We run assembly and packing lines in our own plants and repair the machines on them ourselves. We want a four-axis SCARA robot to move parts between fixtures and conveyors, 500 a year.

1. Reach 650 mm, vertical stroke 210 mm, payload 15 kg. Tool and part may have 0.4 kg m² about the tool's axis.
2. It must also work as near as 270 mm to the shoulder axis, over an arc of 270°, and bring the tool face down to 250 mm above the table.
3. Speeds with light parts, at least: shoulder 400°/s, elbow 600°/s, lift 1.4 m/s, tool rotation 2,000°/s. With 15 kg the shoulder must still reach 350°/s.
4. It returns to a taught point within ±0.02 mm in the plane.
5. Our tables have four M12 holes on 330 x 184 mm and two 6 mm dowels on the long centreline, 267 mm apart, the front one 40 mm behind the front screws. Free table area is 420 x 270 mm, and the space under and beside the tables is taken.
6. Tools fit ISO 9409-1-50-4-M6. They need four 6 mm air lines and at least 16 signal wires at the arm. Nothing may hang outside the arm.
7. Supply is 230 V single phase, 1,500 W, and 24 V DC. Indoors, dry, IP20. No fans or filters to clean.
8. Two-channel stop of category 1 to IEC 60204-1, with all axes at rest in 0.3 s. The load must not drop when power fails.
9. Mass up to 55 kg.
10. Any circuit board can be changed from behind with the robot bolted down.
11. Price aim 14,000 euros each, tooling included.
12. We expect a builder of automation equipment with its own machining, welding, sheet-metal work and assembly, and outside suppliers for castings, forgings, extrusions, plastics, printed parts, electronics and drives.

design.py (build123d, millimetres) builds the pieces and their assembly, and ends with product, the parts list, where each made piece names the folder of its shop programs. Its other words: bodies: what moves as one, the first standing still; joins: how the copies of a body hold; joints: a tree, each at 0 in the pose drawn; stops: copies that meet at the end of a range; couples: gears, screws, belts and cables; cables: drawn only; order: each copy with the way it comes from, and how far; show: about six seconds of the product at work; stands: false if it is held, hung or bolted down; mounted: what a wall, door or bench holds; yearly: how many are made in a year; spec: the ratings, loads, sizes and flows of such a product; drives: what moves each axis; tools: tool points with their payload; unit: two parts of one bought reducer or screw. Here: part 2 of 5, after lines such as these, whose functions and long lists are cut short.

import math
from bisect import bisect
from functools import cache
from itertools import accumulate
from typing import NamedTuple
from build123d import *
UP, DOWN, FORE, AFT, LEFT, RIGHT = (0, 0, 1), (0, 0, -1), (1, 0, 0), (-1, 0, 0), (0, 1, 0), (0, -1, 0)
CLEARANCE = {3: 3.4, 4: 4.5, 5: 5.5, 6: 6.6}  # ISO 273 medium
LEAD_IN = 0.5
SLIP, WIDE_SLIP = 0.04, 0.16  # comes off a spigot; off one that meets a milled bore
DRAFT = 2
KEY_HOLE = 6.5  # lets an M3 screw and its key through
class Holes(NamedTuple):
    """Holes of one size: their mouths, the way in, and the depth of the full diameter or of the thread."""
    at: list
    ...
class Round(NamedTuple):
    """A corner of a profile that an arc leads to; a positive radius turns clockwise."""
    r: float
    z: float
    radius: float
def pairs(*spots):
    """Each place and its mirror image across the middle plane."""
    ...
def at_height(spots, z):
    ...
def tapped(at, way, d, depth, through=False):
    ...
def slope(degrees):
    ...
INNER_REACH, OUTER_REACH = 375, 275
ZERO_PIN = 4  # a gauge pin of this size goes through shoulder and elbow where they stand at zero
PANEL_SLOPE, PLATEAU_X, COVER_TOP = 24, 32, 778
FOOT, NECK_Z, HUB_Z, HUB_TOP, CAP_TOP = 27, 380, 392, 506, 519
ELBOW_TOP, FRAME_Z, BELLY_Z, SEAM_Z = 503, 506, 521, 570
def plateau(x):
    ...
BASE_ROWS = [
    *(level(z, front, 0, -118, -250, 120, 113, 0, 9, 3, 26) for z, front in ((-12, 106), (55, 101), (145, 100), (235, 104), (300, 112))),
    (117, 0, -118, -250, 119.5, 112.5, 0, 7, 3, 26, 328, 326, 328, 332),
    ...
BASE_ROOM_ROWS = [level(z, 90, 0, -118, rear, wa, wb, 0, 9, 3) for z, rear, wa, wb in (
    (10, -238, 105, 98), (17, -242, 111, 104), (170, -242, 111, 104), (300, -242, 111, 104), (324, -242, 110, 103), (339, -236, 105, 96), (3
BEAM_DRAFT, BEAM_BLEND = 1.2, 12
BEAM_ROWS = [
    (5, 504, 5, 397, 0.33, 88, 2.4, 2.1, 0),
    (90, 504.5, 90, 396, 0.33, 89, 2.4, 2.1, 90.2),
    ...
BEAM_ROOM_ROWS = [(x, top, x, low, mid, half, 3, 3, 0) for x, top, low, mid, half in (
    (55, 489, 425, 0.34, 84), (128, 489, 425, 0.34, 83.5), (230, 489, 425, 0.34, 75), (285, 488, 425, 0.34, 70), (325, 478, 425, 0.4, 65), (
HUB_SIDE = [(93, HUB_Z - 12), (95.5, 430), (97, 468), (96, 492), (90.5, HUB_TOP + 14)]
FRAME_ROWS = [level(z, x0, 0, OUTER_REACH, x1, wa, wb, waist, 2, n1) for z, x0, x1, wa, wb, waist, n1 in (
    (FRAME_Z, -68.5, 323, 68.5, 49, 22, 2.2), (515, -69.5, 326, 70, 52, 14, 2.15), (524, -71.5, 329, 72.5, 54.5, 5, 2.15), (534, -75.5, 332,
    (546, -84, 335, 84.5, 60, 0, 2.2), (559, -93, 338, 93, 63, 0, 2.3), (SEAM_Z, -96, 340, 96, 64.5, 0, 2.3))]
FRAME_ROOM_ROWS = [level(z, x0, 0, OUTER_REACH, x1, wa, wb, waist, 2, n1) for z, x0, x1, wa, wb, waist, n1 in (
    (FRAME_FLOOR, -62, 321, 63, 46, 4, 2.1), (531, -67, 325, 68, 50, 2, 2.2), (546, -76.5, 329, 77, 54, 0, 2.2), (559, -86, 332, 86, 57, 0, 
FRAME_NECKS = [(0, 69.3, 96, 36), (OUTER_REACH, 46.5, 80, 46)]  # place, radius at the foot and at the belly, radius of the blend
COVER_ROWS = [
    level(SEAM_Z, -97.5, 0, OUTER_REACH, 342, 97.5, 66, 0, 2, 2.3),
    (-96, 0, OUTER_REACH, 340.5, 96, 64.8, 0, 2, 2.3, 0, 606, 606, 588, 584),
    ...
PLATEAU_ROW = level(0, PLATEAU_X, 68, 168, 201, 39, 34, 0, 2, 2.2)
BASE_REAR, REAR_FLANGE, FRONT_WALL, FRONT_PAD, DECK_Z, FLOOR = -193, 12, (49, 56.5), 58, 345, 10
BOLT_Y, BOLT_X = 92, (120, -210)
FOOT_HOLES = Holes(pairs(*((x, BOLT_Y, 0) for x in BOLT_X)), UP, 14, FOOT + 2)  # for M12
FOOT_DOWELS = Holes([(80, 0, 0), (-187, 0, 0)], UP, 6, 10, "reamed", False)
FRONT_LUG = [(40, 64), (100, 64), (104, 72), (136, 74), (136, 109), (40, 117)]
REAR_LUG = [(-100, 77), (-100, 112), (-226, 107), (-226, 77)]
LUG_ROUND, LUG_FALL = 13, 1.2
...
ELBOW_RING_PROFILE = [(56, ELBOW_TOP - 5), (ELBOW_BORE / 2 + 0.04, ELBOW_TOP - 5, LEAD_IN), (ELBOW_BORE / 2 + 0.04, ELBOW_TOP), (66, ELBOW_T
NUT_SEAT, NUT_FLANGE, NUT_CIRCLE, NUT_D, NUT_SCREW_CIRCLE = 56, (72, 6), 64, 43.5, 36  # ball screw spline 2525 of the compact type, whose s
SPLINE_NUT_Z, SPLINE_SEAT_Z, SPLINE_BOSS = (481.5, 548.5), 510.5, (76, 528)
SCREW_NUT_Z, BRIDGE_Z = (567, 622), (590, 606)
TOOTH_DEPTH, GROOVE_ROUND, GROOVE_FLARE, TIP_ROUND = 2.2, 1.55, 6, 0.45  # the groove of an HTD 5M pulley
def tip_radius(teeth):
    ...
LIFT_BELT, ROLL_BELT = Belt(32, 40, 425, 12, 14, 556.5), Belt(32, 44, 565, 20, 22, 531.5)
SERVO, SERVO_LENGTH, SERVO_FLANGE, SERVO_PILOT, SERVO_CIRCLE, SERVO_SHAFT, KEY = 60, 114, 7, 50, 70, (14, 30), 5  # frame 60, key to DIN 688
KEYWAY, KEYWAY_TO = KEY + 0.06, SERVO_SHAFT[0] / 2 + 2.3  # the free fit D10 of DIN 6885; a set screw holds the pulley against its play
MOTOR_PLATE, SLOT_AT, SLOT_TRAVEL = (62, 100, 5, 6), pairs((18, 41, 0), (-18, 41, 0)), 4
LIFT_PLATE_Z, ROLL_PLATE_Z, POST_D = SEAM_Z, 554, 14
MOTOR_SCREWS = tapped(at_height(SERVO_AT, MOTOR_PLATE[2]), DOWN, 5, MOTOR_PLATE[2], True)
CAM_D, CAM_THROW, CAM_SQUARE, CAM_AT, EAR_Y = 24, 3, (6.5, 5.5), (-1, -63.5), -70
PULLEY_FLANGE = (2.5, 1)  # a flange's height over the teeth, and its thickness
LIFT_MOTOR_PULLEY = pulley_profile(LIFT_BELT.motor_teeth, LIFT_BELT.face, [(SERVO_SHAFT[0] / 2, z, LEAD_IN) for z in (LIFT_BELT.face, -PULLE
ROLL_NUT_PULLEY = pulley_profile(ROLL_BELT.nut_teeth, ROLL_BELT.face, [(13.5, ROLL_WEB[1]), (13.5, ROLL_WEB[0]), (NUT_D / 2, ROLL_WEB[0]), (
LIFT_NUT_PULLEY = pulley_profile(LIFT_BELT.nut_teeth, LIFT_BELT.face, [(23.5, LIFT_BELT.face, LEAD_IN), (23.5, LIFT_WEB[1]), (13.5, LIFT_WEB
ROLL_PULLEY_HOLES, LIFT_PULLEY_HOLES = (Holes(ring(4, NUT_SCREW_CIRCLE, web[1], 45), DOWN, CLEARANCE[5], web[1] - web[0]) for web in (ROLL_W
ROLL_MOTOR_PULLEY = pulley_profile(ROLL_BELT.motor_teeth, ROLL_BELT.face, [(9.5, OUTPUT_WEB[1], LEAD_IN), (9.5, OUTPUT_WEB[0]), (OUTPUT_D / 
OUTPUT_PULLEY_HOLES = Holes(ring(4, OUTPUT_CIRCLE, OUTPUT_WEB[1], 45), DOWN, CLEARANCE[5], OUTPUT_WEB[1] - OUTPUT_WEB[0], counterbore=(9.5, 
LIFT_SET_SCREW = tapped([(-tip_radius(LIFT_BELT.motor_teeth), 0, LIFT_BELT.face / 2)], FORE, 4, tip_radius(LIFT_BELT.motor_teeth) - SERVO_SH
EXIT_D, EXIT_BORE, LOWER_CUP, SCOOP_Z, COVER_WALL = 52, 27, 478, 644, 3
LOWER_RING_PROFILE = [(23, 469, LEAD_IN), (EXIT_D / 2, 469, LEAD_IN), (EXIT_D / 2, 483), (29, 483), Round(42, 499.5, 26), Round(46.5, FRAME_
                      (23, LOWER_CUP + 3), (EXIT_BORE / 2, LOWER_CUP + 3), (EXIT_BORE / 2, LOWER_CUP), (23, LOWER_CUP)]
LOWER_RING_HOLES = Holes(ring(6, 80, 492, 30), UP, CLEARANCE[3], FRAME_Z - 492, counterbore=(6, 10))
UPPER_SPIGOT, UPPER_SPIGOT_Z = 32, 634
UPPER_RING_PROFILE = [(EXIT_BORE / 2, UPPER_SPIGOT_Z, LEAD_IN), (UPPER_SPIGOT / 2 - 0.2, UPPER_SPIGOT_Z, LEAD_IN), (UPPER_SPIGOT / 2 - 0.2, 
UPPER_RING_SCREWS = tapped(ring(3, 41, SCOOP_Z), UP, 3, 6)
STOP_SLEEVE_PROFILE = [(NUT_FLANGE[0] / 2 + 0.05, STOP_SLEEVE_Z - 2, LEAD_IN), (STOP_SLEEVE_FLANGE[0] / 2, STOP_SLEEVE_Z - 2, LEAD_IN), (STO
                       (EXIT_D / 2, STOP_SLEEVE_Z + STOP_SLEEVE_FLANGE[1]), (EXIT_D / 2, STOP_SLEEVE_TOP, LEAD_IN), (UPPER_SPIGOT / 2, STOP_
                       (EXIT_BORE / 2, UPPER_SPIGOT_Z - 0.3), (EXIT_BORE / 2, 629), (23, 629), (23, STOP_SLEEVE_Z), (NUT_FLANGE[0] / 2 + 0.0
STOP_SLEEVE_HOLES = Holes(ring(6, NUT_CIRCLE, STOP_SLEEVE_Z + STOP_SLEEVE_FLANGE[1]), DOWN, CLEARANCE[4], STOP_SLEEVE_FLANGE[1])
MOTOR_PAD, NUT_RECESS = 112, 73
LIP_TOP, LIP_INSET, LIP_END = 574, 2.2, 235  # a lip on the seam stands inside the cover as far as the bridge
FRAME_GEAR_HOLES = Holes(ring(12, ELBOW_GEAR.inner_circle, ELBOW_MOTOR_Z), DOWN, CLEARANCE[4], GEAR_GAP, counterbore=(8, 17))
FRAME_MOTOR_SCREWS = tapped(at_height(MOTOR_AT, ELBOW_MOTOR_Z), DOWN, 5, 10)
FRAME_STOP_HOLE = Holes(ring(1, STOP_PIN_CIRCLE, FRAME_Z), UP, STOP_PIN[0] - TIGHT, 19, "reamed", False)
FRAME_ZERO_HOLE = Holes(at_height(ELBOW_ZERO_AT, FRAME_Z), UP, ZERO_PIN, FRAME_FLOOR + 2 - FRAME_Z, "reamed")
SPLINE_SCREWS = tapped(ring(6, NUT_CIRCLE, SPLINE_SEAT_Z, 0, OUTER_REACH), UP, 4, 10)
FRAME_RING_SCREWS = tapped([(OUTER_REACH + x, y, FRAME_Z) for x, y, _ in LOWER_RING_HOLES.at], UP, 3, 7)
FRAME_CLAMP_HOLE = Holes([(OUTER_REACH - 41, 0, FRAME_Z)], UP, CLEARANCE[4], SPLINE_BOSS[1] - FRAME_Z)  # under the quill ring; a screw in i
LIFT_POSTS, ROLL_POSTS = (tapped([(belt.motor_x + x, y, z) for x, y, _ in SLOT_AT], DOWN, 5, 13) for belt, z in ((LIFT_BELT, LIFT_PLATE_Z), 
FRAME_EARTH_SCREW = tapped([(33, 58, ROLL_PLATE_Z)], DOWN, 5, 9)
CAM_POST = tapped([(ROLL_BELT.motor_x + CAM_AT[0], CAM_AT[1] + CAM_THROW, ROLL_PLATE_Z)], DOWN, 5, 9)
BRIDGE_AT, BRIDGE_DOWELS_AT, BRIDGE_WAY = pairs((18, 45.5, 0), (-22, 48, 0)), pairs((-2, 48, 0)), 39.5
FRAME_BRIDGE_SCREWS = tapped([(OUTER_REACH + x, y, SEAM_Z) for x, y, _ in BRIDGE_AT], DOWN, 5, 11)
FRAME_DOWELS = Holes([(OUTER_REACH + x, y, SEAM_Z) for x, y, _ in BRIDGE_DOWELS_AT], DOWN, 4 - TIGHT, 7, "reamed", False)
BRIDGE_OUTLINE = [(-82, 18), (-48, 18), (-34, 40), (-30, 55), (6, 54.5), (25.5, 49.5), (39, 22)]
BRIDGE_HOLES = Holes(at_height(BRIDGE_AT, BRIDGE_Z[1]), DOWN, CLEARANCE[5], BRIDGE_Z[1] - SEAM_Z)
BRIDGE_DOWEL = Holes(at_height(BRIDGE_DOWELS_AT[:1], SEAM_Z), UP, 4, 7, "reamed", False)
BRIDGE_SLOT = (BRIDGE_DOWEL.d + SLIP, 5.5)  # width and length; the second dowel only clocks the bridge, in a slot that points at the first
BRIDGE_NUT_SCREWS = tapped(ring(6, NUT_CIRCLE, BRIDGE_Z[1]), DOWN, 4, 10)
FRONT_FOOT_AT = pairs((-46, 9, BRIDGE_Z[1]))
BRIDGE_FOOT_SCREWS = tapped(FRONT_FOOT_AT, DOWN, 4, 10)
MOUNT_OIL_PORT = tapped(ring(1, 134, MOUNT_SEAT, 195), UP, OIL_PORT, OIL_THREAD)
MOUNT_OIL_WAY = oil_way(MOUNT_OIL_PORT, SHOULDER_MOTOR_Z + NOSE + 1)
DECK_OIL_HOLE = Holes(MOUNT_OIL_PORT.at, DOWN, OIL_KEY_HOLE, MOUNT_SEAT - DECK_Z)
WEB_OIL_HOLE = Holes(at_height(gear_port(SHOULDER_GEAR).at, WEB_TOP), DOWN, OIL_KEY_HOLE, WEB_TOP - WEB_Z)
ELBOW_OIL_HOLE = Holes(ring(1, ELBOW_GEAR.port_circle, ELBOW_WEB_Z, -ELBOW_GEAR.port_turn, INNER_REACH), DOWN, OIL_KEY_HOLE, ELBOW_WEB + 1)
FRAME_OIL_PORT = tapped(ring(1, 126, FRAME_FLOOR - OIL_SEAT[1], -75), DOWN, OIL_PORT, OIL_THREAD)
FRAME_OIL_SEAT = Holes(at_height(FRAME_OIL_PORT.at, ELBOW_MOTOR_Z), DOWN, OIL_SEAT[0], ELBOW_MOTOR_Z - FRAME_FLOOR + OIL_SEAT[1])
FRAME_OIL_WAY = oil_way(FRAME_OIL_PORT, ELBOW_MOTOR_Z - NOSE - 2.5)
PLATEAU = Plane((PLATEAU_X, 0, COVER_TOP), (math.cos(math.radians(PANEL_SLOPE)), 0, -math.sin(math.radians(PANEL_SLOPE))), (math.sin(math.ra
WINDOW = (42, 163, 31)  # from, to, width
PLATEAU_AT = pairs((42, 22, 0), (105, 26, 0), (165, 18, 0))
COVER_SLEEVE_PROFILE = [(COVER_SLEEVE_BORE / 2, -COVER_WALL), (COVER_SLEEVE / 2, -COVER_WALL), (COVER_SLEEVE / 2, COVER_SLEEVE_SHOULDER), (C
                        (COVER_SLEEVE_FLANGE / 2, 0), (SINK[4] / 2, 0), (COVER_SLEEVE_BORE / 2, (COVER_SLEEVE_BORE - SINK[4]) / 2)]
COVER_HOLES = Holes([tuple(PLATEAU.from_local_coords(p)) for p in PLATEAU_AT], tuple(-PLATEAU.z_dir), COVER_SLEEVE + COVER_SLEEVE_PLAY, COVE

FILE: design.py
COVER_RING_HOLES = Holes([(OUTER_REACH + x, y, SCOOP_Z) for x, y, _ in UPPER_RING_SCREWS.at], DOWN, CLEARANCE[3], COVER_WALL)
SCOOP = [(32, SCOOP_Z), (40, 651), (60, 678), (68, 712)]
EXIT_BOSS = (62, 8)  # diameter, draft
USER_AT, SENSOR_AT, AIR_AT, STUD_AT = [(58, 0, 0), (87, 0, 0)], [(111, 0, 0)], pairs((128, 7, 0), (142, 7, 0)), pairs((154, 5, 0))
PANEL_T, PANEL_BEND = 4, 5
LEG_X, FOOT_X = (42, 192), (23.5, 234)  # the legs' faces toward each other, the ends of the feet
LEG_SADDLE_Z, ARM_BOARD, ARM_BOARD_Z, ARM_BOARD_HOLES = 700, 50, 643, 42
ARM_BOARD_AT = [(side * ARM_BOARD_HOLES / 2, end * ARM_BOARD_HOLES / 2) for side in (1, -1) for end in (1, -1)]
PANEL_WIDTHS = [(23, 13), (38, 28), (70, 32), (110, 31), (168, 23), (170, 13)]  # place down the slope, half width
REAR_LEG_WIDTHS = [(655, 15), (685, 27), (715, 27), (740, 13)]  # height, half width
FRONT_LEG_WIDTHS = [(615, 15), (616, 26), (670, 26), (683, 13)]


# ---- Ways of building
def spaced(fine, count):
    """Points at even steps along a fine line."""
    steps = [b - a for a, b in zip(fine, fine[1:])]
    run = [0, *accumulate(s.length for s in steps)]
    spots = [(bisect(run, s := run[-1] * k / count) - 1, s) for k in range(1, count)]
    return [fine[0], *(fine[i] + steps[i] * ((s - run[i]) / steps[i].length) for i, s in spots), fine[-1]]


def outline(row, taper=1.5, count=56):
    """Half of a closed line round a body, from its blunt end to its long end.
    row: x of the blunt end, of two stations and of the long end; half widths at the stations; the waist between them;
    fullness of both ends (2 is an ellipse); how far the blunt end is swept back at the sides; heights at the four places."""
    x0, xa, xb, x1, wa, wb, waist, n0, n1, sweep, z0, za, zb, z1 = row
    fine = []
    for k in range(90):
        along, across = (f(math.radians(k)) ** (2 / n0) for f in (math.cos, math.sin))
        fine.append(Vector(xa + (x0 - xa) * along * (1 - sweep / abs(x0 - xa) * across ** 2), wa * across, za + (z0 - za) * along ** 2))
    side = [(xa + (xb - xa) * k / 40, 1) for k in range(40)]
    tail = [(xb + (x1 - xb) * math.sin(math.radians(k)) ** (2 / n1), math.cos(math.radians(k)) ** (2 / n1) if k < 90 else 0) for k in range(91)]

    def height(x):
        return za + (zb - za) * (math.hypot((x - xa) / (xb - xa), 0.12) - 0.12) / (math.hypot(1, 0.12) - 0.12)

    for x, across in side + tail:
        t, end = (x - xa) / (xb - xa), max((x - xb) / (x1 - xb), 0)
        fine.append(Vector(x, (wa + (wb - wa) * t ** taper - waist * math.sin(math.pi * min(t, 1)) ** 2) * across, height(x) + (z1 - height(x1)) * end ** 2))
    return spaced(fine, count)


def section(row, count=40):
    """Half of a section of the inner link, from its top line to its bottom line.
    row: x and z of top and bottom; how far down the widest place lies; half width; fullness above and below it; the radius it is wrapped on."""
    xt, zt, xb, zb, mid, half, n_top, n_low, wrap = row
    top, low = Vector(xt, 0, zt), Vector(xb, 0, zb)
    centre, fine = top + (low - top) * mid, []
    for k in range(181):
        end, n = (top, n_top) if k < 90 else (low, n_low)
        y = half * math.sin(math.radians(k)) ** (2 / n) if k < 180 else 0
        rise = (end - centre) - Vector(0, 0, y * slope(BEAM_DRAFT) * max(min((end - centre).Z / 20, 1), -1))
        fine.append(centre + rise * abs(math.cos(math.radians(k))) ** (2 / n) + Vector(math.sqrt(wrap ** 2 - y ** 2) - wrap if wrap else 0, y, 0))
    return spaced(fine, count)


def eased(lines):
    """Four times as many lines at gentle steps, on curves that pass through the given ones and never overshoot them."""
    rows = [[c for p in line for c in p] for line in lines]
    gaps = [math.dist(a, b) ** 0.6 for a, b in zip(rows, rows[1:])]
    rates = [[(v - u) / h for u, v in zip(a, b)] for a, b, h in zip(rows, rows[1:], gaps)]
    slopes = [rates[0], *([2 * p * q / (p + q) if p * q > 1e-12 else 0 for p, q in zip(a, b)] for a, b in zip(rates, rates[1:])), rates[-1]]
    run, out, count = [0, *accumulate(gaps)], [], 4 * len(gaps)
    for s in (run[-1] * i / count for i in range(count)):
        k = bisect(run, s) - 1
        t, h = (s - run[k]) / gaps[k], gaps[k]
        row = [(1 + 2 * t) * (1 - t) ** 2 * a + t * (1 - t) ** 2 * h * p + t * t * (3 - 2 * t) * b + t * t * (t - 1) * h * q for a, b, p, q in zip(rows[k], rows[k + 1], slopes[k], slopes[k + 1])]
        out.append([Vector(row[i:i + 3]) for i in range(0, len(row), 3)])
    return out + [lines[-1]]


def inset(lines, wall):
    """The lines of a body, moved a wall's thickness into it."""
    out = []
    for i, line in enumerate(lines):
        below, above = lines[max(i - 1, 0)], lines[min(i + 1, len(lines) - 1)]
        round_it = [Vector(line[1].X, -line[1].Y, line[1].Z), *line, Vector(line[-2].X, -line[-2].Y, line[-2].Z)]
        out.append([p + (round_it[k + 2] - round_it[k]).cross(above[k] - below[k]).normalized() * wall for k, p in enumerate(line)])
    return out


def lofted(lines):
    """A smooth solid through half lines and their mirror images; the first and the last line lie flat."""
    half = Face.make_surface_from_array_of_points(lines, tol=0.08, min_deg=3, max_deg=3)
    rims = [edge for edge in half.edges() if (edge @ 0.5).Y > 1]
    solid = Solid(Shell([half, half.mirror(Plane.XZ), *(Face(Wire([rim, rim.mirror(Plane.XZ)])) for rim in rims)]))
    return solid if solid.volume > 0 else solid.fix()


def hull(rows, taper=1.5, count=56):
    return lofted(eased([outline(row, taper, count) for row in rows]))


def chamfered(profile):
    """A profile's corners (r, z); one with a third size is cut off by so much."""
    out = []
    for before, corner, after in zip(profile[-1:] + profile, profile, profile[1:] + profile[:1]):
        if len(corner) == 3 and not isinstance(corner, Round):
            here = Vector(*corner[:2])
            out += [tuple(here + (Vector(*other[:2]) - here).normalized() * corner[2])[:2] for other in (before, after)]
        else:
            out.append(corner)
    return out


def revolved(profile):
    corners = chamfered(profile)
    with BuildPart() as part:
        with BuildSketch(Plane.XZ):
            with BuildLine():
                for a, b in zip(corners[-1:] + corners, corners):
                    if isinstance(b, Round):
                        RadiusArc(a[:2], b[:2], b.radius)
                    elif math.dist(a[:2], b[:2]) > 1e-6:
                        Line(a[:2], b[:2])
            make_face()
        revolve(axis=Axis.Z)
    return part.part


def disc(d, z0, z1, x=0, y=0, bore=0, draft=0):
    """A round pad, pocket or tube from z0 to z1; with draft it has its diameter at z1."""
    foot = d / 2 + abs(z1 - z0) * slope(draft)
    return Pos(x, y) * revolved([(bore / 2, z0), (foot, z0), (d / 2, z1), (bore / 2, z1)])


def rounded(corners, radii):
    """A face through corners, which are rounded by one radius or each by its own."""
    radii = radii if isinstance(radii, (list, tuple)) else [radii] * len(corners)
    with BuildSketch() as sketch:
        with BuildLine():
            Polyline(*corners, close=True)
        make_face()
        for corner, radius in zip(corners, radii):
            if radius:
                fillet(sketch.vertices().sort_by_distance((*corner, 0))[0], radius)
    return sketch.sketch.face()


def both_sides(half):
    """The corners of a symmetric outline from those with a positive first size."""
    return [*half, *((-u, v) for u, v in reversed(half) if u)]


def oblong(w, h, r, u=0, v=0):
    return rounded([(u + a * w / 2, v + b * h / 2) for a, b in ((1, -1), (1, 1), (-1, 1), (-1, -1))], r)


def mouth(half, bottom, top, low_round, top_round, grow=0):
    return rounded(both_sides([(half + grow, bottom - grow), (half + grow, top + grow)]), [r + grow for r in (low_round, top_round, top_round, low_round)])


def along_x(face, x0, x1, far=None):
    """A face in y and z, drawn out from x0 to x1; far is the face it turns into."""
    near = Plane.YZ.offset(x0) * face
    return Solid.make_loft([near.outer_wire(), (Plane.YZ.offset(x1) * far).outer_wire()], ruled=True) if far else Solid.extrude(near, (x1 - x0, 0, 0))


def along_z(face, z0, z1):
    return Solid.extrude(Pos(0, 0, z0) * face, (0, 0, z1 - z0))


def boss_x(d, x0, x1, y, z, draft=DRAFT):
    return Location(Plane((0, y, z), LEFT, FORE)) * disc(d, x0, x1, draft=draft)


def pocket_x(w, h, r, z, x0, x1, y=0):
    """A drafted pocket from its mouth at x0 to its floor at x1, where it has these sizes."""
    grow = abs(x1 - x0) * slope(DRAFT)
    return along_x(oblong(w + 2 * grow, h + 2 * grow, r + grow, y, z), x0, x1, oblong(w, h, r, y, z))


def drill(*sets):
    """Cuts sets of holes into the part that is being built."""
    for holes in sets:
        wide, deep = holes.counterbore
        r, core, end = holes.d / 2, holes.core / 2, holes.drilled
        entry = [(wide / 2, 0), (wide / 2, deep), (r, deep)] if wide else [(holes.sink / 2, 0), (r, holes.sink / 2 - r)] if holes.sink else [(r, 0)]
        floor = [(r, end), (0, end)] if holes.through else [(r, holes.depth), (core, holes.depth), (core, end), (0, end + core / slope(holes.point / 2))]
        tool = revolved([(0, 0), *entry, *floor])
        add([Location(Plane(p, z_dir=holes.way)) * tool for p in holes.at], mode=Mode.SUBTRACT)


def groove(d, z0, z1, other):
    add(disc(max(d, other), z0, z1, bore=min(d, other)), mode=Mode.SUBTRACT)


def bore(d, z0, z1, x=0):
    """Cuts a seat from its mouth at z0, which has a lead-in, to z1."""
    step = math.copysign(LEAD_IN, z1 - z0)
    add(Pos(x, 0) * revolved([(0, z0), (d / 2 + LEAD_IN, z0), (d / 2, z0 + step), (d / 2, z1), (0, z1)]), mode=Mode.SUBTRACT)


# ---- Base pieces
def side_recess(side, inward=0):
    wires = []
    for corners, (top, low), (front, rear) in zip((RECESS_RIM, RECESS_FLOOR), RECESS_ROUNDS, RECESS_Y):
        lean = (front - rear) / (RECESS_RIM[1][0] - BASE_REAR)
        plane = Plane((0, side * (front - lean * RECESS_RIM[1][0] - inward), 0), (1, side * lean, 0), (side * lean, -1, 0))
        wires.append((plane * rounded([(x + inward / 2, z) for x, z in corners], [0, top, low, 0])).outer_wire())
    return Solid.make_loft([Pos(0, side * 20, 0) * wires[0], *wires], ruled=True)


def lugs(top=FOOT, bottom=0):
    """The four feet; their tops fall outward, for draft."""
    with BuildPart() as part:
        add(along_z(rounded(FRONT_LUG, [0, 0, 4, LUG_ROUND, LUG_ROUND, 0]), bottom, top + 2))
        add(along_z(rounded(REAR_LUG, [0, 0, LUG_ROUND, LUG_ROUND]), bottom, top + 2))
        split(bisect_by=Plane((0, BOLT_Y, top), FORE, (0, slope(LUG_FALL), 1)), keep=Keep.BOTTOM)
        mirror(about=Plane.XZ)
    return part.part


@cache
def base_skin(rear=BASE_REAR):
    with BuildPart() as part:
        add(hull(BASE_ROWS, 2, 72))
        add([side_recess(1), side_recess(-1)], mode=Mode.SUBTRACT)
        split(bisect_by=Plane.YZ.offset(rear))
        add(along_x(mouth(*FRONT_MOUTH), FRONT_PAD + 4, 125), mode=Mode.SUBTRACT)
        fillet(part.edges(Select.NEW).filter_by(GeomType.BSPLINE), RIM_ROUND)
    return part.part


@cache
def base_room():
    """What the core leaves free: the room for the electronics, the front pocket and their mouths."""
    with BuildPart() as part:
        add(hull(BASE_ROOM_ROWS, 2))
        add([side_recess(1, 9), side_recess(-1, 9), disc(MOUNT_D + 14, DECK_Z, NECK_Z)], mode=Mode.SUBTRACT)
        split(bisect_by=Plane.YZ.offset(BASE_REAR + REAR_FLANGE))
        split(bisect_by=Plane.YZ.offset(FRONT_WALL[0]), keep=Keep.BOTTOM)
        add(along_x(rounded(both_sides(REAR_MOUTH), 8), BASE_REAR - 8, BASE_REAR + REAR_FLANGE + 1))
        add(along_x(mouth(*FRONT_WINDOW), FRONT_WALL[0] - 1, FRONT_WALL[1] + 1))
        add(along_x(mouth(*FRONT_MOUTH), FRONT_WALL[1], FRONT_PAD + 5))
        add([boss_x(PAD_D, FRONT_WALL[1] - 1, FRONT_PAD, y, z) for _, y, z in FRONT_AT], mode=Mode.SUBTRACT)
    return part.part


def make_base():
    with BuildPart() as part:
        add(base_skin())
        split(bisect_by=Plane.XY)
        add(lugs())
        add(base_room(), mode=Mode.SUBTRACT)
        bore(MOUNT_D + 1, NECK_Z, MOUNT_SEAT)
        bore(MOUNT_PILOT, MOUNT_SEAT, DECK_Z - 1)
        drill(FOOT_HOLES, FOOT_DOWELS, RESISTOR_SCREWS, RECTIFIER_SCREW, SUPPLY_PLATE_SCREWS, SAFETY_SCREWS, DECK_SCREWS, DECK_DOWEL, DECK_OIL_HOLE, CHASSIS_SCREWS, EARTH_SCREW, WALL_EARTH_SCREWS, FRONT_HOLES)
    return part.part


def front_floor(behind=0):
    """All that lies behind the front panel's bowed floor."""
    half, wires = FRONT_MOUTH[0] + 2, []
    for z, x in FRONT_FLOOR:
        a, b = (Vector(x - behind - FRONT_SWEEP * half ** 2, y, z) for y in (half, -half))
        wires.append(Wire([Edge.make_three_point_arc(a, (x - behind, 0, z), b), *Wire.make_polygon([b, (FRONT_WALL[0], -half, z), (FRONT_WALL[0], half, z), a], close=False).edges()]))
    return Solid.make_loft(wires)


def front_fin(y, knee):
    wires, r = [], FIN_TIP / 2
    for z, back in FIN_LINE:
        tip, root = knee + back, r + (knee + back - FRONT_WALL[0]) * slope(DRAFT + 0.5)
        a, b = Vector(tip - r, y + r, z), Vector(tip - r, y - r, z)
        wires.append(Wire([Edge.make_three_point_arc(a, (tip - 0.3, y, z), b), *Wire.make_polygon([b, (FRONT_WALL[0], y - root, z), (FRONT_WALL[0], y + root, z), a], close=False).edges()]))
    return Solid.make_loft(wires, ruled=True)


def front_ridge(behind=0, inside=0):
    """The raised middle of the front panel, which carries the display."""
    with BuildPart() as part:
        with BuildSketch(Plane.XZ):
            add(rounded([(FRONT_WALL[0], RIDGE[0][0]), *((x - behind, z) for z, x in RIDGE), (FRONT_WALL[0], RIDGE[-1][0])], [0, 0, 120, 400, 20, 12, 12, 0, 0]))
        extrude(amount=RIDGE_HALF[1] + 2, both=True)
        top, root = (half - inside for half in RIDGE_HALF)
        add(along_z(rounded([(FRONT_WALL[0], root + 2), (90, root), (BEZEL_X + 1, top), (BEZEL_X + 1, -top), (90, -root), (FRONT_WALL[0], -root - 2)], 0), 0, NECK_Z), mode=Mode.INTERSECT)
    return part.part

@cache
def front_panel_casting():
    """The front panel's outer body and its hollow."""
    back, front = FRONT_PAD, FRONT_LUG[3][0]
    lean = (front - back) * slope(1.2)
    with BuildPart() as room:
        add([front_floor(PANEL_WALL), front_ridge(PANEL_WALL + 3, PANEL_WALL)])
        add(along_x(mouth(*FRONT_MOUTH, -FRONT_GAP - 4), back - 1, front, mouth(*FRONT_MOUTH, -FRONT_GAP - 4 - 2 * lean)), mode=Mode.INTERSECT)
        add([boss_x(12, 120, back - 2, y, z) for _, y, z in FRONT_AT], mode=Mode.SUBTRACT)
    with BuildPart() as part:
        add([front_floor(), front_ridge(), *(front_fin(side * y, knee) for y, knee in FRONT_FINS for side in (1, -1))])
        add(along_x(mouth(*FRONT_MOUTH, -FRONT_GAP), back, front, mouth(*FRONT_MOUTH, -FRONT_GAP - lean)), mode=Mode.INTERSECT)
        seat, inside = BEZEL_X - BEZEL[2], BEZEL_X - BEZEL[2] - PANEL_WALL - 1
        add([pocket_x(BEZEL[0] + 0.6, BEZEL[1] + 0.6, BEZEL[3] + 0.3, BEZEL_Z, BEZEL_X + 1, seat), pocket_x(*SCREEN_WINDOW, BEZEL_Z + SCREEN_UP, seat, inside),
             boss_x(BUTTON_WINDOW, seat, inside, 0, BEZEL_Z + BUTTON_UP)], mode=Mode.SUBTRACT)
    return part.part, room.part


def make_front_panel():
    body, room = front_panel_casting()
    with BuildPart() as part:
        add(body)
        add(room, mode=Mode.SUBTRACT)
        drill(BEZEL_SCREWS, FRONT_SCREWS)
    return part.part


def bezel_blank():
    with BuildSketch() as sketch:
        RectangleRounded(BEZEL[0], BEZEL[1], BEZEL[3])
        with Locations((0, SCREEN_UP)):
            Rectangle(SCREEN[0] + 0.4, SCREEN[1] + 0.4, mode=Mode.SUBTRACT)
        with Locations((0, BUTTON_UP)):
            Circle(BUTTON_HOLE / 2, mode=Mode.SUBTRACT)
    return sketch.sketch


def make_display_bezel():
    with BuildPart() as part:
        extrude(bezel_blank(), BEZEL[2])
        drill(BEZEL_HOLES)
    return part.part


def chassis_outline(inward=0):
    return rounded(both_sides([(y - inward if y else 0, z + (inward if z < 50 else -inward if z > 300 else 0)) for y, z in CHASSIS_OUTLINE]), [12, 20, 20, 24, 100, 200, 100, 24, 20, 20, 12])


def rear_fin(y, bottom, top):
    r, root = REAR_FIN_TIP / 2, REAR_FIN_TIP / 2 + (CHASSIS_INSIDE - FIN_X) * slope(DRAFT)
    with BuildPart() as part:
        with BuildSketch(Plane.XZ.offset(-y)):
            add(rounded([(CHASSIS_FACE + 1, bottom), (FIN_X, bottom + 10), (FIN_X, top - 10), (CHASSIS_FACE + 1, top)], [0, REAR_FIN_ROUND, REAR_FIN_ROUND, 0]))
        extrude(amount=root + 1, both=True)
        add(along_z(rounded([(CHASSIS_INSIDE, y + root), (FIN_X + 0.2, y + r), (FIN_X + 0.2, y - r), (CHASSIS_INSIDE, y - root)], [0, 2, 2, 0]), bottom - 1, top + 1), mode=Mode.INTERSECT)
    return part.part


@cache
def chassis_casting(stock=0):
    """The rear chassis' outer body and its hollow, with so much stock on the faces that are milled."""
    rim, half, low, lean = BASE_REAR + stock, *NOTCH, 1 / (BASE_REAR - CHASSIS_FACE)
    with BuildPart() as room:
        add(along_x(chassis_outline(PANEL_WALL - (stock + 1) * lean), rim + 1, CHASSIS_INSIDE, chassis_outline(PANEL_WALL + (BASE_REAR - CHASSIS_INSIDE) * lean)))
        add(along_x(mouth(half + 7, low - 6, NECK_Z, 10, 10), CHASSIS_FACE, NOTCH_X + PANEL_WALL, mouth(half + 6, low - 5, NECK_Z, 10, 10)), mode=Mode.SUBTRACT)
        add(along_x(oblong(*BAY_ROOT, 0, BAY_Z), CHASSIS_FACE, BOARD_X, oblong(*BAY_BLOCK, 0, BAY_Z)), mode=Mode.SUBTRACT)
        if stock:
            add(pocket_x(BAY_BLOCK[0] - 0.5, BAY_BLOCK[1] - 0.5, BAY_BLOCK[2], BAY_Z, BOARD_X - 1, BOARD_X + stock), mode=Mode.SUBTRACT)
        add(along_x(oblong(SINK_PAD[0] + 2, SINK_PAD[1] + 2, 6, 0, BOARD_Z[0]), CHASSIS_FACE, SINK_X + stock, oblong(*SINK_PAD, 5, 0, BOARD_Z[0])), mode=Mode.SUBTRACT)
        add([boss_x(2 * holes.d + 3, CHASSIS_FACE, BOARD_X + stock, y, z) for holes in (BOARD_SCREWS, CHASSIS_EARTH_SCREW) for _, y, z in holes.at], mode=Mode.SUBTRACT)
        add([pocket_x(*CHASSIS_LUG, z + (6 if z > BAY_Z else -6), CHASSIS_FACE, BASE_REAR + 8, y + math.copysign(6, y)) for _, y, z in CHASSIS_AT], mode=Mode.SUBTRACT)
    with BuildPart() as part:
        add(along_x(chassis_outline(-stock * lean), rim, CHASSIS_FACE, chassis_outline(1)))
        add([rear_fin(side * y, bottom, top) for y, bottom, top in REAR_FINS for side in ((1, -1) if y else (1,))])
        add([boss_x(9, CHASSIS_FACE + 1, BAR_X - 1, y, z) for _, y, z in BAR_SCREWS.at])
        add([pocket_x(20, BAR[1] + 2, 1, z, FIN_X - 1, BAR_X, y) for _, y, z in BAR_SCREWS.at], mode=Mode.SUBTRACT)
        add([boss_x(CHASSIS_HOLES.counterbore[0], FIN_X - 1, CHASSIS_FACE + CHASSIS_HOLES.counterbore[1], y, z, 1.5) for _, y, z in CHASSIS_AT], mode=Mode.SUBTRACT)
        add(along_x(mouth(half + 1.5, low - 1.5, NECK_Z, 8, 8), CHASSIS_FACE - 1, NOTCH_X, mouth(half, low, NECK_Z, 6.5, 8)), mode=Mode.SUBTRACT)
        add(along_x(oblong(*BAY_MOUTH, 0, BAY_Z), CHASSIS_FACE - 0.5, BAY_X, oblong(*BAY_FLOOR, 0, BAY_Z)), mode=Mode.SUBTRACT)
        add(along_x(oblong(BAY_WINDOW[0] + 0.6, BAY_WINDOW[1] + 0.6, BAY_WINDOW[2], 0, BAY_Z), BAY_X - 1, BOARD_X + 4, oblong(*BAY_WINDOW, 0, BAY_Z)), mode=Mode.SUBTRACT)
    return part.part, room.part


def make_rear_chassis():
    body, room = chassis_casting()
    with BuildPart() as part:
        add(body)
        add(room, mode=Mode.SUBTRACT)
        drill(CHASSIS_HOLES._replace(counterbore=(0, 0)), CHASSIS_RELIEFS, BAR_SCREWS, REAR_USER_HOLE, REAR_AIR_HOLES, BOARD_SCREWS, MODULE_SCREWS, PLATE_SCREWS, CHASSIS_EARTH_SCREW)
    return part.part


def cable_bar_blank():
    with BuildSketch() as sketch:
        RectangleRounded(BAR[0], BAR[1], 2)
        with GridLocations(2 * BAR_Y, 0, 2, 1):
            Circle(CLEARANCE[3] / 2, mode=Mode.SUBTRACT)
    return sketch.sketch


def make_cable_bar():
    with BuildPart() as part:
        extrude(cable_bar_blank(), BAR[2])
    return part.part


SUB_PLACES = [Location((u, v, PLATE[2]), (0, 0, turn)) for u, v, turn, _ in SUBS]
SUB_SCREWS = tapped([tuple((place * Pos(end * sub[3] / 2, 0)).position) for place, sub in zip(SUB_PLACES, SUBS) for end in (1, -1)], DOWN, 3, PLATE[2], True)


def connector_panel_blank():
    with BuildSketch() as sketch:
        RectangleRounded(PLATE[0], PLATE[1], PLATE[3])
        with Locations(*PLATE_AT):
            Circle(CLEARANCE[3] / 2, mode=Mode.SUBTRACT)
        for u, v, turn, span in SUBS:
            with Locations((u, v)):
                RectangleRounded(span - SUB_CUT_OUT[0], SUB_CUT_OUT[1], 2, rotation=turn, mode=Mode.SUBTRACT)
        for u, v, w, h in SOCKETS:
            with Locations((u, v)):
                Rectangle(w + 0.2, h + 0.2, mode=Mode.SUBTRACT)
    return sketch.sketch


def make_connector_panel():
    with BuildPart() as part:
        extrude(connector_panel_blank(), PLATE[2])
        drill(SUB_SCREWS, PLATE_EARTH_SCREW)
    return part.part


def make_guard_ring():
    lid = RING_TOP - RING_WALL
    with BuildPart() as part:
        add(revolved([(RING_D / 2 - RING_WALL, NECK_Z), (RING_D / 2, NECK_Z), (RING_D / 2 - 0.2, RING_TOP, LEAD_IN), (RING_BORE / 2 + 0.1, RING_TOP), (RING_BORE / 2, lid), (RING_D / 2 - RING_WALL - 0.2, lid)]))
        for x, y, _ in RING_AT:
            add(disc(7, lid, NECK_Z, x, y, draft=1))
            add(disc(CLEARANCE[3], NECK_Z, RING_TOP, x, y, draft=0.6), mode=Mode.SUBTRACT)
    return part.part


def beside_lug(side, along):
    """The middle of a cutter that runs so far along a flank of the mount's lug."""
    a, off = math.radians(MOUNT_LUG), MOUNT_NOTCH / 2
    return off * math.sin(a) - along * math.cos(a), side * (along * math.sin(a) + off * math.cos(a))


def sector(inner, outer, half):
    """A part of a ring between two radii, so many degrees to each side of x."""
    with BuildSketch() as sketch:
        with BuildLine():
            arcs = [CenterArc((0, 0), r, -half, 2 * half) for r in (inner, outer)]
            for end in (0, 1):
                Line(arcs[0] @ end, arcs[1] @ end)
        make_face()
    return sketch.sketch


def make_shoulder_mount():
    with BuildPart() as part:
        add(revolved(MOUNT_PROFILE))
        with BuildSketch(Plane.XY.offset(MOUNT_NECK_Z)):
            add(sector(SHOULDER_GEAR.spline / 2, MOUNT_D / 2, 180 - MOUNT_LUG - 4))
            for side in (1, -1):
                SlotCenterPoint(beside_lug(side, MOUNT_NECK / 2), beside_lug(side, LUG_FROM), MOUNT_NOTCH)
        extrude(amount=LUG_TOP - MOUNT_NECK_Z, mode=Mode.SUBTRACT)
        add(along_z(oblong(MOUNT_NECK - SHOULDER_GEAR.spline, ZERO_PIN, 0, -MOUNT_NECK / 2), SHOULDER_GEAR_Z + SPIGOT, LUG_TOP), mode=Mode.SUBTRACT)
        drill(MOUNT_GEAR_HOLES, MOUNT_MOTOR_SCREWS, MOUNT_DECK_HOLES, MOUNT_RING_SCREWS, MOUNT_DOWEL, MOUNT_OIL_PORT, MOUNT_OIL_WAY)
    return part.part


def stop_arc(stop, half):
    return sector(stop.gear.spline / 2 + 1.5, stop.outer / 2, half)


def stop_lug(stop):
    with BuildSketch() as sketch:
        add(stop_arc(stop, stop.meets))
        add(rounded([stop.on_flank(side, along) for side, along in ((-1, stop.outer / 3), (-1, stop.outer), (1, stop.outer), (1, stop.outer / 3))], 0), mode=Mode.INTERSECT)
    return sketch.sketch


def make_shoulder_stop():
    with BuildPart() as part:
        extrude(stop_arc(SHOULDER_STOP, STOP_FOOT[0]), STOP_FOOT[1], dir=DOWN)
        extrude(stop_lug(SHOULDER_STOP), SHOULDER_STOP.height, dir=DOWN)
        drill(SHOULDER_STOP_HOLE, SHOULDER_FOOT_HOLES)
    return part.part


def make_elbow_stop():
    with BuildPart() as part:
        extrude(stop_lug(ELBOW_STOP), ELBOW_STOP.height, dir=DOWN)
        drill(ELBOW_STOP_HOLES)
    return part.part


def square_board(size=BOARD, holes=BOARD_AT):
    with BuildPart() as part:
        with BuildSketch():
            Rectangle(size, size)
            with Locations(*holes):
                Circle(1.6, mode=Mode.SUBTRACT)
        extrude(amount=BOARD_T)
    return part.part


def make_amplifier_board():
    with BuildPart() as part:
        add(square_board(AMPLIFIER_BOARD))
        drill(*(Holes([(u, v, 0) for u, v in at], UP, d, BOARD_T) for at, d in ((MODULE_SCREWS_AT, KEY_HOLE), (MODULE_PINS_AT, 1.5))))
    return part.part


def make_supply_board():
    return square_board()


def make_control_board():
    return square_board()


def make_safety_board():
    return square_board()


def make_arm_board():
    return square_board(ARM_BOARD, ARM_BOARD_AT)


def make_supply_plate():
    """Its front edge is flush with the board's; z = 0 lies on the base's floor."""
    length, width, thickness, corner = SUPPLY_PLATE
    with BuildPart() as part:
        add(along_z(oblong(length, width, corner, (BOARD - length) / 2), 0, thickness))
        drill(SUPPLY_HOLES, SUPPLY_PLATE_HOLES)
    return part.part


# ---- Joint motor pieces
def make_motor_shield():
    with BuildPart() as part:
        add(revolved(SHIELD_PROFILE))
        groove(*BORE_GROOVE, FRONT_BEARING[1] - 1)
        groove(*O_RING_GROOVE, NOSE_D + 1)
        drill(*SHIELD_HOLES)
    return part.part


def make_motor_housing():
    with BuildPart() as part:
        add(revolved(HOUSING_PROFILE))
        drill(HOUSING_MOUNT_HOLES, HOUSING_TIE_HOLES, HOUSING_EARTH_SCREW, HEAD_SCREWS, HOUSING_CAP_SCREWS, MOTOR_LEAD_HOLE)
    return part.part


def make_rotor_shaft():
    with BuildPart() as part:
        add(revolved(SHAFT_PROFILE))
        groove(*SHAFT_GROOVE, FRONT_BEARING[0] + 1)
        drill(WAVE_SCREWS)
    return part.part


def make_encoder_cap():
    with BuildPart() as part:
        add(revolved(ENCODER_CAP_PROFILE))
        drill(CAP_HOLES, CAP_SLEEVE_SCREWS, CAP_FOOT_SCREWS, ENCODER_LEAD_HOLE)
    return part.part


def make_cable_sleeve():
    with BuildPart() as part:
        add(revolved(SLEEVE_PROFILE))
        drill(SLEEVE_HOLES)
    return part.part


def strip(line, thickness, radius):
    """The section of a bent sheet whose middle follows the line."""
    with BuildSketch() as sketch:
        with BuildLine():
            FilletPolyline(*line, radius=radius + thickness / 2)
        trace(line_width=thickness)
    return sketch.sketch


def saddle_line():
    _, width, height, t, over = SADDLE
    return both_sides([((width + t) / 2, height + t / 2), ((width + t) / 2, t / 2), (over / 2, t / 2)][::-1])


SADDLE_HOLES = Holes(pairs((0, SADDLE_SPAN / 2, SADDLE[3])), DOWN, CLEARANCE[4], SADDLE[3])


def make_cable_saddle():
    with BuildPart() as part:
        extrude(Plane.YZ * strip(saddle_line(), SADDLE[3], SADDLE[3]), SADDLE[0] / 2, both=True)
        drill(SADDLE_HOLES)
    return part.part


def bracket_line():
    leg = (SADDLE[2] + BRACKET_T) / 2
    return [(BRACKET_FOOT, BRACKET_T / 2), (leg, BRACKET_T / 2), (leg, BRACKET_SADDLE_Z + SADDLE[0] / 2)]


def make_harness_bracket():
    with BuildPart() as part:
        extrude(Plane.XZ * strip(bracket_line(), BRACKET_T, BRACKET_T), SADDLE[4] / 2, both=True)
        chamfer(part.edges().filter_by(Axis.Z).group_by(Axis.X)[-1], BRACKET_CORNER)
        drill(BRACKET_HOLES, BRACKET_SCREWS)
    return part.part


# ---- Inner link pieces
@cache
def link_skin():
    with BuildPart() as hub:
        with BuildSketch(Plane.XZ.rotated((0, 0, 180))):
            with BuildLine():
                Spline(*HUB_SIDE)
                Polyline(HUB_SIDE[-1], (0, HUB_SIDE[-1][1]), (0, HUB_SIDE[0][1]), HUB_SIDE[0])
            make_face()
        revolve(axis=Axis.Z)
        add(lofted(eased([section(row) for row in BEAM_ROWS])))
        split(bisect_by=Plane.XZ, keep=Keep.BOTTOM)
        fillet(hub.edges().filter_by(GeomType.BSPLINE).sort_by(lambda edge: (edge @ 0.5).Y)[-1], BEAM_BLEND)
        mirror(about=Plane.XZ)
    return hub.part


@cache
def link_room():
    """What the core leaves free above the shoulder's web, along the beam and under the elbow's web."""
    with BuildPart() as part:
        add(lofted(eased([section(row) for row in BEAM_ROOM_ROWS])))
        add([disc(HUB_ROOM + 14, HUB_Z, WEB_TOP), disc(ELBOW_BLOCK, ELBOW_WEB_Z - ELBOW_WEB, ELBOW_TOP, INNER_REACH)], mode=Mode.SUBTRACT)
        add(along_z(oblong(HATCH[0] + 10, HATCH[1] + 10, HATCH[3] + 5, HATCH_X), HUB_Z, HATCH_FLOOR), mode=Mode.SUBTRACT)
        add([disc(9, HATCH_Z, HATCH_FLOOR + 5, x, y) for x, y, _ in HATCH_SCREWS.at], mode=Mode.SUBTRACT)
        add(disc(HUB_ROOM, WEB_TOP, HUB_TOP + 5))
        add([disc(COLUMN_D, WEB_TOP - 1, HUB_TOP + 6, x, y) for x, y, _ in LID_AT], mode=Mode.SUBTRACT)
        add(along_z(oblong(*HUB_PAD, 5, HUB_SADDLE[0]), WEB_TOP - 1, HUB_SADDLE[2]), mode=Mode.SUBTRACT)
    return part.part

def make_inner_link():
    with BuildPart() as part:
        add(link_skin())
        split(bisect_by=Plane.XY.offset(HUB_Z))
        split(bisect_by=Plane.XY.offset(HUB_TOP), keep=Keep.BOTTOM)
        add([link_room(), disc(HUB_ROOM, HUB_Z, WEB_Z - PILOT_DEPTH)], mode=Mode.SUBTRACT)
        bore(SHOULDER_GEAR.outer, WEB_Z - PILOT_DEPTH, WEB_Z)
        add(disc(CAP_SEAT, HUB_TOP - 3.5, HUB_TOP, bore=HUB_ROOM - 10), mode=Mode.SUBTRACT)
        add(disc(SLEEVE_POCKET, SLEEVE_Z, WEB_TOP), mode=Mode.SUBTRACT)
        bore(SLEEVE_SEAT, SLEEVE_Z, WEB_Z)
        bore(ELBOW_BORE, ELBOW_TOP, ELBOW_WEB_Z + PILOT_DEPTH, INNER_REACH)
        bore(ELBOW_GEAR.outer, ELBOW_WEB_Z + PILOT_DEPTH, ELBOW_WEB_Z, INNER_REACH)
        add(disc(ELBOW_HOLE, ELBOW_WEB_Z - ELBOW_WEB - 1, ELBOW_WEB_Z, INNER_REACH), mode=Mode.SUBTRACT)
        add(along_z(oblong(HATCH[0] + 1, HATCH[1] + 1, HATCH[3] + 0.5, HATCH_X), HUB_Z, HATCH_Z), mode=Mode.SUBTRACT)
        add(along_z(oblong(*HATCH_WAY, HATCH_X), HATCH_Z, HATCH_FLOOR + 6), mode=Mode.SUBTRACT)
        drill(WEB_HOLES, WEB_KEY_HOLE, WEB_SLEEVE_SCREWS, WEB_EARTH_SCREW, LID_SCREWS, HUB_SADDLE_SCREWS, ELBOW_SCREWS, HATCH_SCREWS, HUB_ZERO_HOLE, LINK_ZERO_HOLE, WEB_OIL_HOLE, ELBOW_OIL_HOLE)
    return part.part


def make_shoulder_cap():
    with BuildPart() as part:
        add(revolved(LID_PROFILE))
        drill(LID_HOLES)
    return part.part


def make_elbow_cover():
    with BuildPart() as part:
        add(along_z(oblong(HATCH[0], HATCH[1], HATCH[3]), -HATCH[2], 0))
        drill(HATCH_HOLES, HATCH_SADDLE_HOLES)
    return part.part


def make_elbow_ring():
    with BuildPart() as part:
        add(revolved(ELBOW_RING_PROFILE))
        drill(RING_ZERO_HOLE)
    return part.part


# ---- Outer link pieces
@cache
def frame_skin():
    with BuildPart() as part:
        add(along_z(oblong(500, 220, 0, 120), BELLY_Z, SEAM_Z + 1))
        for x, foot, wide, blend in FRAME_NECKS:
            add(Pos(x, 0) * revolved([(0, FRAME_Z), (foot, FRAME_Z), Round(wide, BELLY_Z + 0.3, blend), (wide, BELLY_Z + 4), (0, BELLY_Z + 4)]))
        add(hull(FRAME_ROWS), mode=Mode.INTERSECT)
    return part.part


@cache
def frame_room(stock=0):
    """The frame's hollow, less the pads and posts that stand in it, which have so much stock."""
    with BuildPart() as part:
        add(hull(FRAME_ROOM_ROWS))
        add([disc(MOTOR_PAD, BELLY_Z, ELBOW_MOTOR_Z + stock, draft=DRAFT), disc(SPLINE_BOSS[0], BELLY_Z, SPLINE_BOSS[1], OUTER_REACH, draft=DRAFT)], mode=Mode.SUBTRACT)
        add([disc(POST_D, BELLY_Z, ROLL_PLATE_Z + stock, x, y, draft=DRAFT) for x, y, _ in ROLL_POSTS.at + FRAME_EARTH_SCREW.at + CAM_POST.at], mode=Mode.SUBTRACT)
        add([disc(POST_D, BELLY_Z, SEAM_Z + 9, x, y, draft=DRAFT) for x, y, _ in LIFT_POSTS.at], mode=Mode.SUBTRACT)
        for side in (1, -1):
            foot, top = (Pos(0, 0, z) * oblong(58 + 2 * grow, 40 + 2 * grow, 8 + grow, OUTER_REACH - 1, side * (BRIDGE_WAY + 20.5)) for z, grow in ((BELLY_Z, 1.5), (SEAM_Z + 9, 0)))
            add(Solid.make_loft([foot.outer_wire(), top.outer_wire()], ruled=True), mode=Mode.SUBTRACT)
    return part.part


def lip_outline():
    """The outside of the lip: half a circle round the elbow, and two arcs along each side."""
    wide, narrow = (half - LIP_INSET for half in FRAME_ROWS[-1][4:6])
    side = [(x, wide + (narrow - wide) * (x / OUTER_REACH) ** 1.5) for x in (LIP_END * share for share in (0, 0.125, 0.25, 0.625, 1))]
    with BuildSketch() as sketch:
        with BuildLine():
            ThreePointArc(*side[:3])
            ThreePointArc(*side[2:])
            mirror(about=Plane.XZ)
            ThreePointArc((0, wide), (-wide, 0), (0, -wide))
            Line(side[-1], (LIP_END, -side[-1][1]))
        make_face()
    return sketch.sketch.face()


def make_outer_frame():
    with BuildPart() as lip:
        add(along_z(lip_outline(), SEAM_Z, LIP_TOP))
        add([disc(POST_D + 2, SEAM_Z, LIP_TOP, x, y) for x, y, _ in LIFT_POSTS.at], mode=Mode.SUBTRACT)
    with BuildPart() as part:
        add([frame_skin(), lip.part])
        add(frame_room(), mode=Mode.SUBTRACT)
        add(revolved([(0, FRAME_Z + 1), (ELBOW_GEAR.spline / 2, FRAME_Z + 1), (ELBOW_GEAR.spline / 2, ELBOW_GEAR_Z), ((ELBOW_GEAR.pilot - SLIP) / 2, ELBOW_GEAR_Z), ((ELBOW_GEAR.pilot - SLIP) / 2, ELBOW_GEAR_Z - SPIGOT, LEAD_IN), (0, ELBOW_GEAR_Z - SPIGOT)]))
        bore(NOSE_D, ELBOW_MOTOR_Z, ELBOW_GEAR_Z - SPIGOT)
        add(disc(NUT_RECESS, FRAME_Z, SPLINE_SEAT_Z, OUTER_REACH), mode=Mode.SUBTRACT)
        bore(NUT_SEAT, SPLINE_SEAT_Z, SPLINE_BOSS[1], OUTER_REACH)
        drill(FRAME_GEAR_HOLES, FRAME_MOTOR_SCREWS, FRAME_STOP_HOLE, FRAME_ZERO_HOLE, SPLINE_SCREWS, FRAME_RING_SCREWS, FRAME_CLAMP_HOLE, LIFT_POSTS, ROLL_POSTS, CAM_POST, FRAME_EARTH_SCREW, FRAME_BRIDGE_SCREWS, FRAME_DOWELS)
        drill(FRAME_OIL_SEAT, FRAME_OIL_PORT, FRAME_OIL_WAY)
    return part.part


def bridge_outline():
    return rounded([*BRIDGE_OUTLINE, *((x, -y) for x, y in reversed(BRIDGE_OUTLINE))], [4, 10, 10, 6, 10, 8, 10, 10, 8, 10, 6, 10, 10, 4])


def bridge_slot():
    with BuildSketch() as sketch:
        with Locations(BRIDGE_DOWELS_AT[1]):
            SlotOverall(BRIDGE_SLOT[1], BRIDGE_SLOT[0], rotation=90)
    return sketch.sketch.face()


def make_nut_bridge():
    with BuildPart() as part:
        add(along_z(bridge_outline(), SEAM_Z, BRIDGE_Z[1]))
        add(along_z(oblong(200, 2 * BRIDGE_WAY, 0), SEAM_Z, BRIDGE_Z[0]), mode=Mode.SUBTRACT)
        bore(NUT_SEAT, BRIDGE_Z[1], BRIDGE_Z[0])
        add(along_z(bridge_slot(), SEAM_Z, SEAM_Z + BRIDGE_DOWEL.depth), mode=Mode.SUBTRACT)
        drill(BRIDGE_HOLES, BRIDGE_DOWEL, BRIDGE_NUT_SCREWS, BRIDGE_FOOT_SCREWS)
    return part.part


def motor_plate_blank(ear=False):
    half, wide, corner, face = MOTOR_PLATE[0] / 2, MOTOR_PLATE[1] / 2, MOTOR_PLATE[3], CAM_AT[0] - CAM_D / 2
    with BuildSketch() as sketch:
        if ear:
            add(rounded([(half, -wide), (half, wide), (-half, wide), (-half, EAR_Y), (face, EAR_Y), (face, -wide)], [corner, corner, corner, corner, 1, 3]))
        else:
            RectangleRounded(MOTOR_PLATE[0], MOTOR_PLATE[1], corner)
        Circle(SERVO_PILOT / 2 + 0.15, mode=Mode.SUBTRACT)
        with Locations(*SLOT_AT):
            SlotCenterToCenter(SLOT_TRAVEL, CLEARANCE[5], mode=Mode.SUBTRACT)
    return sketch.sketch


def make_lift_motor_plate():
    with BuildPart() as part:
        extrude(motor_plate_blank(), MOTOR_PLATE[2])
        drill(MOTOR_SCREWS)
    return part.part


def make_roll_motor_plate():
    with BuildPart() as part:
        extrude(motor_plate_blank(True), MOTOR_PLATE[2], dir=UP)
        drill(MOTOR_SCREWS)
    return part.part


def tension_cam_blank():
    with BuildSketch() as sketch:
        Circle(CAM_D / 2)
        with Locations((0, CAM_THROW)):
            Circle(CLEARANCE[5] / 2, mode=Mode.SUBTRACT)
        with Locations((0, -CAM_SQUARE[1])):
            RectangleRounded(CAM_SQUARE[0], CAM_SQUARE[0], 0.5, mode=Mode.SUBTRACT)
    return sketch.sketch


def make_tension_cam():
    with BuildPart() as part:
        extrude(tension_cam_blank(), MOTOR_PLATE[2])
    return part.part


def groove_side(teeth):
    """One side of a tooth groove: the centre of the round bottom, both ends of the flank, the centre of the tip's rounding, and where that runs out on the outside diameter."""
    tip, along = tip_radius(teeth), Vector(1, slope(GROOVE_FLARE)).normalized()
    across, bottom = Vector(-along.Y, along.X), Vector(tip - TOOTH_DEPTH + GROOVE_ROUND, 0)
    start = bottom + across * (GROOVE_ROUND + TIP_ROUND)
    rounding = start + along * (math.sqrt((tip - TIP_ROUND) ** 2 - start.dot(across) ** 2) - start.dot(along))
    return bottom, bottom + across * GROOVE_ROUND, rounding - across * TIP_ROUND, rounding, rounding.normalized() * tip


def pulley(profile, teeth, face, holes, keyed=False):
    bottom, low, high, _, out = groove_side(teeth)
    with BuildSketch() as tooth_groove:
        with BuildLine():
            Line(low, high)
            RadiusArc(high, out, -TIP_ROUND)
            Polyline(out, out * 1.05, (out.X * 1.05, 0))
            mirror(about=Plane.XZ)
            ThreePointArc(low, (bottom.X - GROOVE_ROUND, 0), (low.X, -low.Y))
        make_face()
    with BuildPart() as part:
        add(revolved(profile))
        with BuildSketch():
            with PolarLocations(0, teeth):
                add(tooth_groove.sketch)
        extrude(amount=face, dir=UP, mode=Mode.SUBTRACT)
        if keyed:
            add(along_z(oblong(KEYWAY_TO, KEYWAY, 0, KEYWAY_TO / 2), -PULLEY_FLANGE[1], face), mode=Mode.SUBTRACT)
        drill(holes)
    return part.part


def make_lift_motor_pulley():
    return pulley(LIFT_MOTOR_PULLEY, LIFT_BELT.motor_teeth, LIFT_BELT.face, LIFT_SET_SCREW, True)


def make_roll_motor_pulley():
    return pulley(ROLL_MOTOR_PULLEY, ROLL_BELT.motor_teeth, ROLL_BELT.face, OUTPUT_PULLEY_HOLES)


def make_lift_nut_pulley():
    return pulley(LIFT_NUT_PULLEY, LIFT_BELT.nut_teeth, LIFT_BELT.face, LIFT_PULLEY_HOLES)


def make_roll_nut_pulley():
    return pulley(ROLL_NUT_PULLEY, ROLL_BELT.nut_teeth, ROLL_BELT.face, ROLL_PULLEY_HOLES)


def cover_lines():
    return eased([*(outline(row) for row in COVER_ROWS), [Vector(p.X, p.Y, plateau(p.X)) for p in outline(PLATEAU_ROW)]])


def exit_features(wall=0):
    """Shapes the boss and the scoop round the quill, so far inside the skin."""
    add(disc(EXIT_BOSS[0] - 2 * wall, SCOOP_Z - 30, SCOOP_Z + 1, OUTER_REACH, draft=EXIT_BOSS[1]))
    corners = [(r + wall * share, z - wall * drop) for (r, z), share, drop in zip(SCOOP, (0.35, 0.75, 0.9, 1), (1, 0.7, 0.45, 0))]
    add(Pos(OUTER_REACH, 0) * revolved([(0, corners[0][1]), *corners, (0, corners[-1][1])]), mode=Mode.SUBTRACT)


@cache
def cover_skin():
    with BuildPart() as part:
        add(lofted(cover_lines()))
        exit_features()
    return part.part


@cache
def cover_room():
    lines = inset(cover_lines(), COVER_WALL)
    lines[0] = [Vector(p.X, p.Y, SEAM_Z - 1) for p in lines[0]]
    lines[-1] = [p - PLATEAU.z_dir * (PLATEAU.to_local_coords(p).Z + 1) for p in lines[-1]]
    with BuildPart() as part:
        add(lofted(lines))
        split(bisect_by=PLATEAU.offset(-COVER_WALL), keep=Keep.BOTTOM)
        exit_features(COVER_WALL)
    return part.part


def cover_openings():
    """The window for the user panel and the hole for the quill, both along the mould's pull."""
    start, end, width = WINDOW
    with BuildSketch(PLATEAU.offset(-COVER_WALL - 1)) as window:
        with Locations(((start + end) / 2, 0)):
            SlotOverall(end - start, width)
    return [Solid.extrude(window.sketch.face(), (0, 0, 3 * COVER_WALL)), disc(UPPER_SPIGOT, SCOOP_Z + 1, SCOOP_Z - COVER_WALL - 1, OUTER_REACH)]


def make_cover():
    with BuildPart() as part:
        add(cover_skin())
        add([cover_room(), *cover_openings()], mode=Mode.SUBTRACT)
        drill(COVER_HOLES, COVER_RING_HOLES)
    return part.part


def make_cover_sleeve():
    with BuildPart() as part:
        add(revolved(COVER_SLEEVE_PROFILE))
    return part.part


PANEL_PLANE = PLATEAU.offset(-COVER_WALL)


def panel_line():
    """The middle of the user panel's sheet, from the rear foot to the front foot."""
    rear, front = LEG_X[0] - PANEL_T / 2, LEG_X[1] + PANEL_T / 2
    under = (COVER_WALL + PANEL_T / 2) / math.cos(math.radians(PANEL_SLOPE))
    high, low = ELBOW_MOTOR_Z + MOTOR_END + PANEL_T / 2, BRIDGE_Z[1] + PANEL_T / 2
    return [(FOOT_X[0], high), (rear, high), (rear, plateau(rear) - under), (front, plateau(front) - under), (front, low), (FOOT_X[1], low)]


def on_panel(spots):
    return [tuple(PANEL_PLANE.from_local_coords(p)) for p in spots]


PANEL_PORTS = [tapped(on_panel(at), tuple(-PLATEAU.z_dir), d, PANEL_T, True) for at, d in ((USER_AT, USER_PORT), (SENSOR_AT, SENSOR_PORT), (AIR_AT, AIR_PORT))]
PANEL_FEET = [Holes(at_height(REAR_FOOT_AT, ELBOW_MOTOR_Z + MOTOR_END + PANEL_T), DOWN, CLEARANCE[4], PANEL_T), Holes([(OUTER_REACH + x, y, z + PANEL_T) for x, y, z in FRONT_FOOT_AT], DOWN, CLEARANCE[4], PANEL_T)]
PANEL_SCREWS, PANEL_STUDS = (tapped(on_panel(at), tuple(-PLATEAU.z_dir), d, PANEL_T, True) for at, d in ((PLATEAU_AT, 4), (STUD_AT, 3)))
LEG_SADDLE_SCREWS = tapped(pairs((LEG_X[0] - PANEL_T, SADDLE_SPAN / 2, LEG_SADDLE_Z)), FORE, 4, PANEL_T, True)
ARM_BOARD_SCREWS = tapped([(LEG_X[1] + PANEL_T, y, ARM_BOARD_Z + z) for y, z in ARM_BOARD_AT], AFT, 3, PANEL_T, True)


def make_user_panel():
    line = panel_line()
    with BuildPart() as part:
        arch = [(line[1][0], REAR_LEG_WIDTHS[1][0]), *line[2:4], (line[4][0], FRONT_LEG_WIDTHS[2][0])]
        extrude(Plane.XZ * strip(arch, PANEL_T, PANEL_BEND), PANEL_WIDTHS[-1][1], both=True)
        for (x, _), widths, foot in ((line[1], REAR_LEG_WIDTHS, line[:3]), (line[4], FRONT_LEG_WIDTHS, line[:2:-1])):
            add(along_x(rounded(both_sides([(half, z) for z, half in widths]), 0), x - PANEL_T / 2, x + PANEL_T / 2))
            extrude(Plane.XZ * strip([*foot[:2], (x, widths[1][0])], PANEL_T, PANEL_BEND), widths[0][1], both=True)
        extrude(PANEL_PLANE * rounded([*PANEL_WIDTHS, *((u, -v) for u, v in reversed(PANEL_WIDTHS))], 0), PANEL_T, dir=-PLATEAU.z_dir)
        drill(*PANEL_PORTS, *PANEL_FEET, PANEL_SCREWS, PANEL_STUDS, LEG_SADDLE_SCREWS, ARM_BOARD_SCREWS)
    return part.part


def make_upper_quill_ring():
    with BuildPart() as part:
        add(revolved(UPPER_RING_PROFILE))
        drill(UPPER_RING_SCREWS)
    return part.part


def make_stop_sleeve():
    with BuildPart() as part:
        add(revolved(STOP_SLEEVE_PROFILE))
        drill(STOP_SLEEVE_HOLES)
    return part.part


def make_lower_quill_ring():
    with BuildPart() as part:
        add(revolved(LOWER_RING_PROFILE))
        drill(LOWER_RING_HOLES)
    return part.part
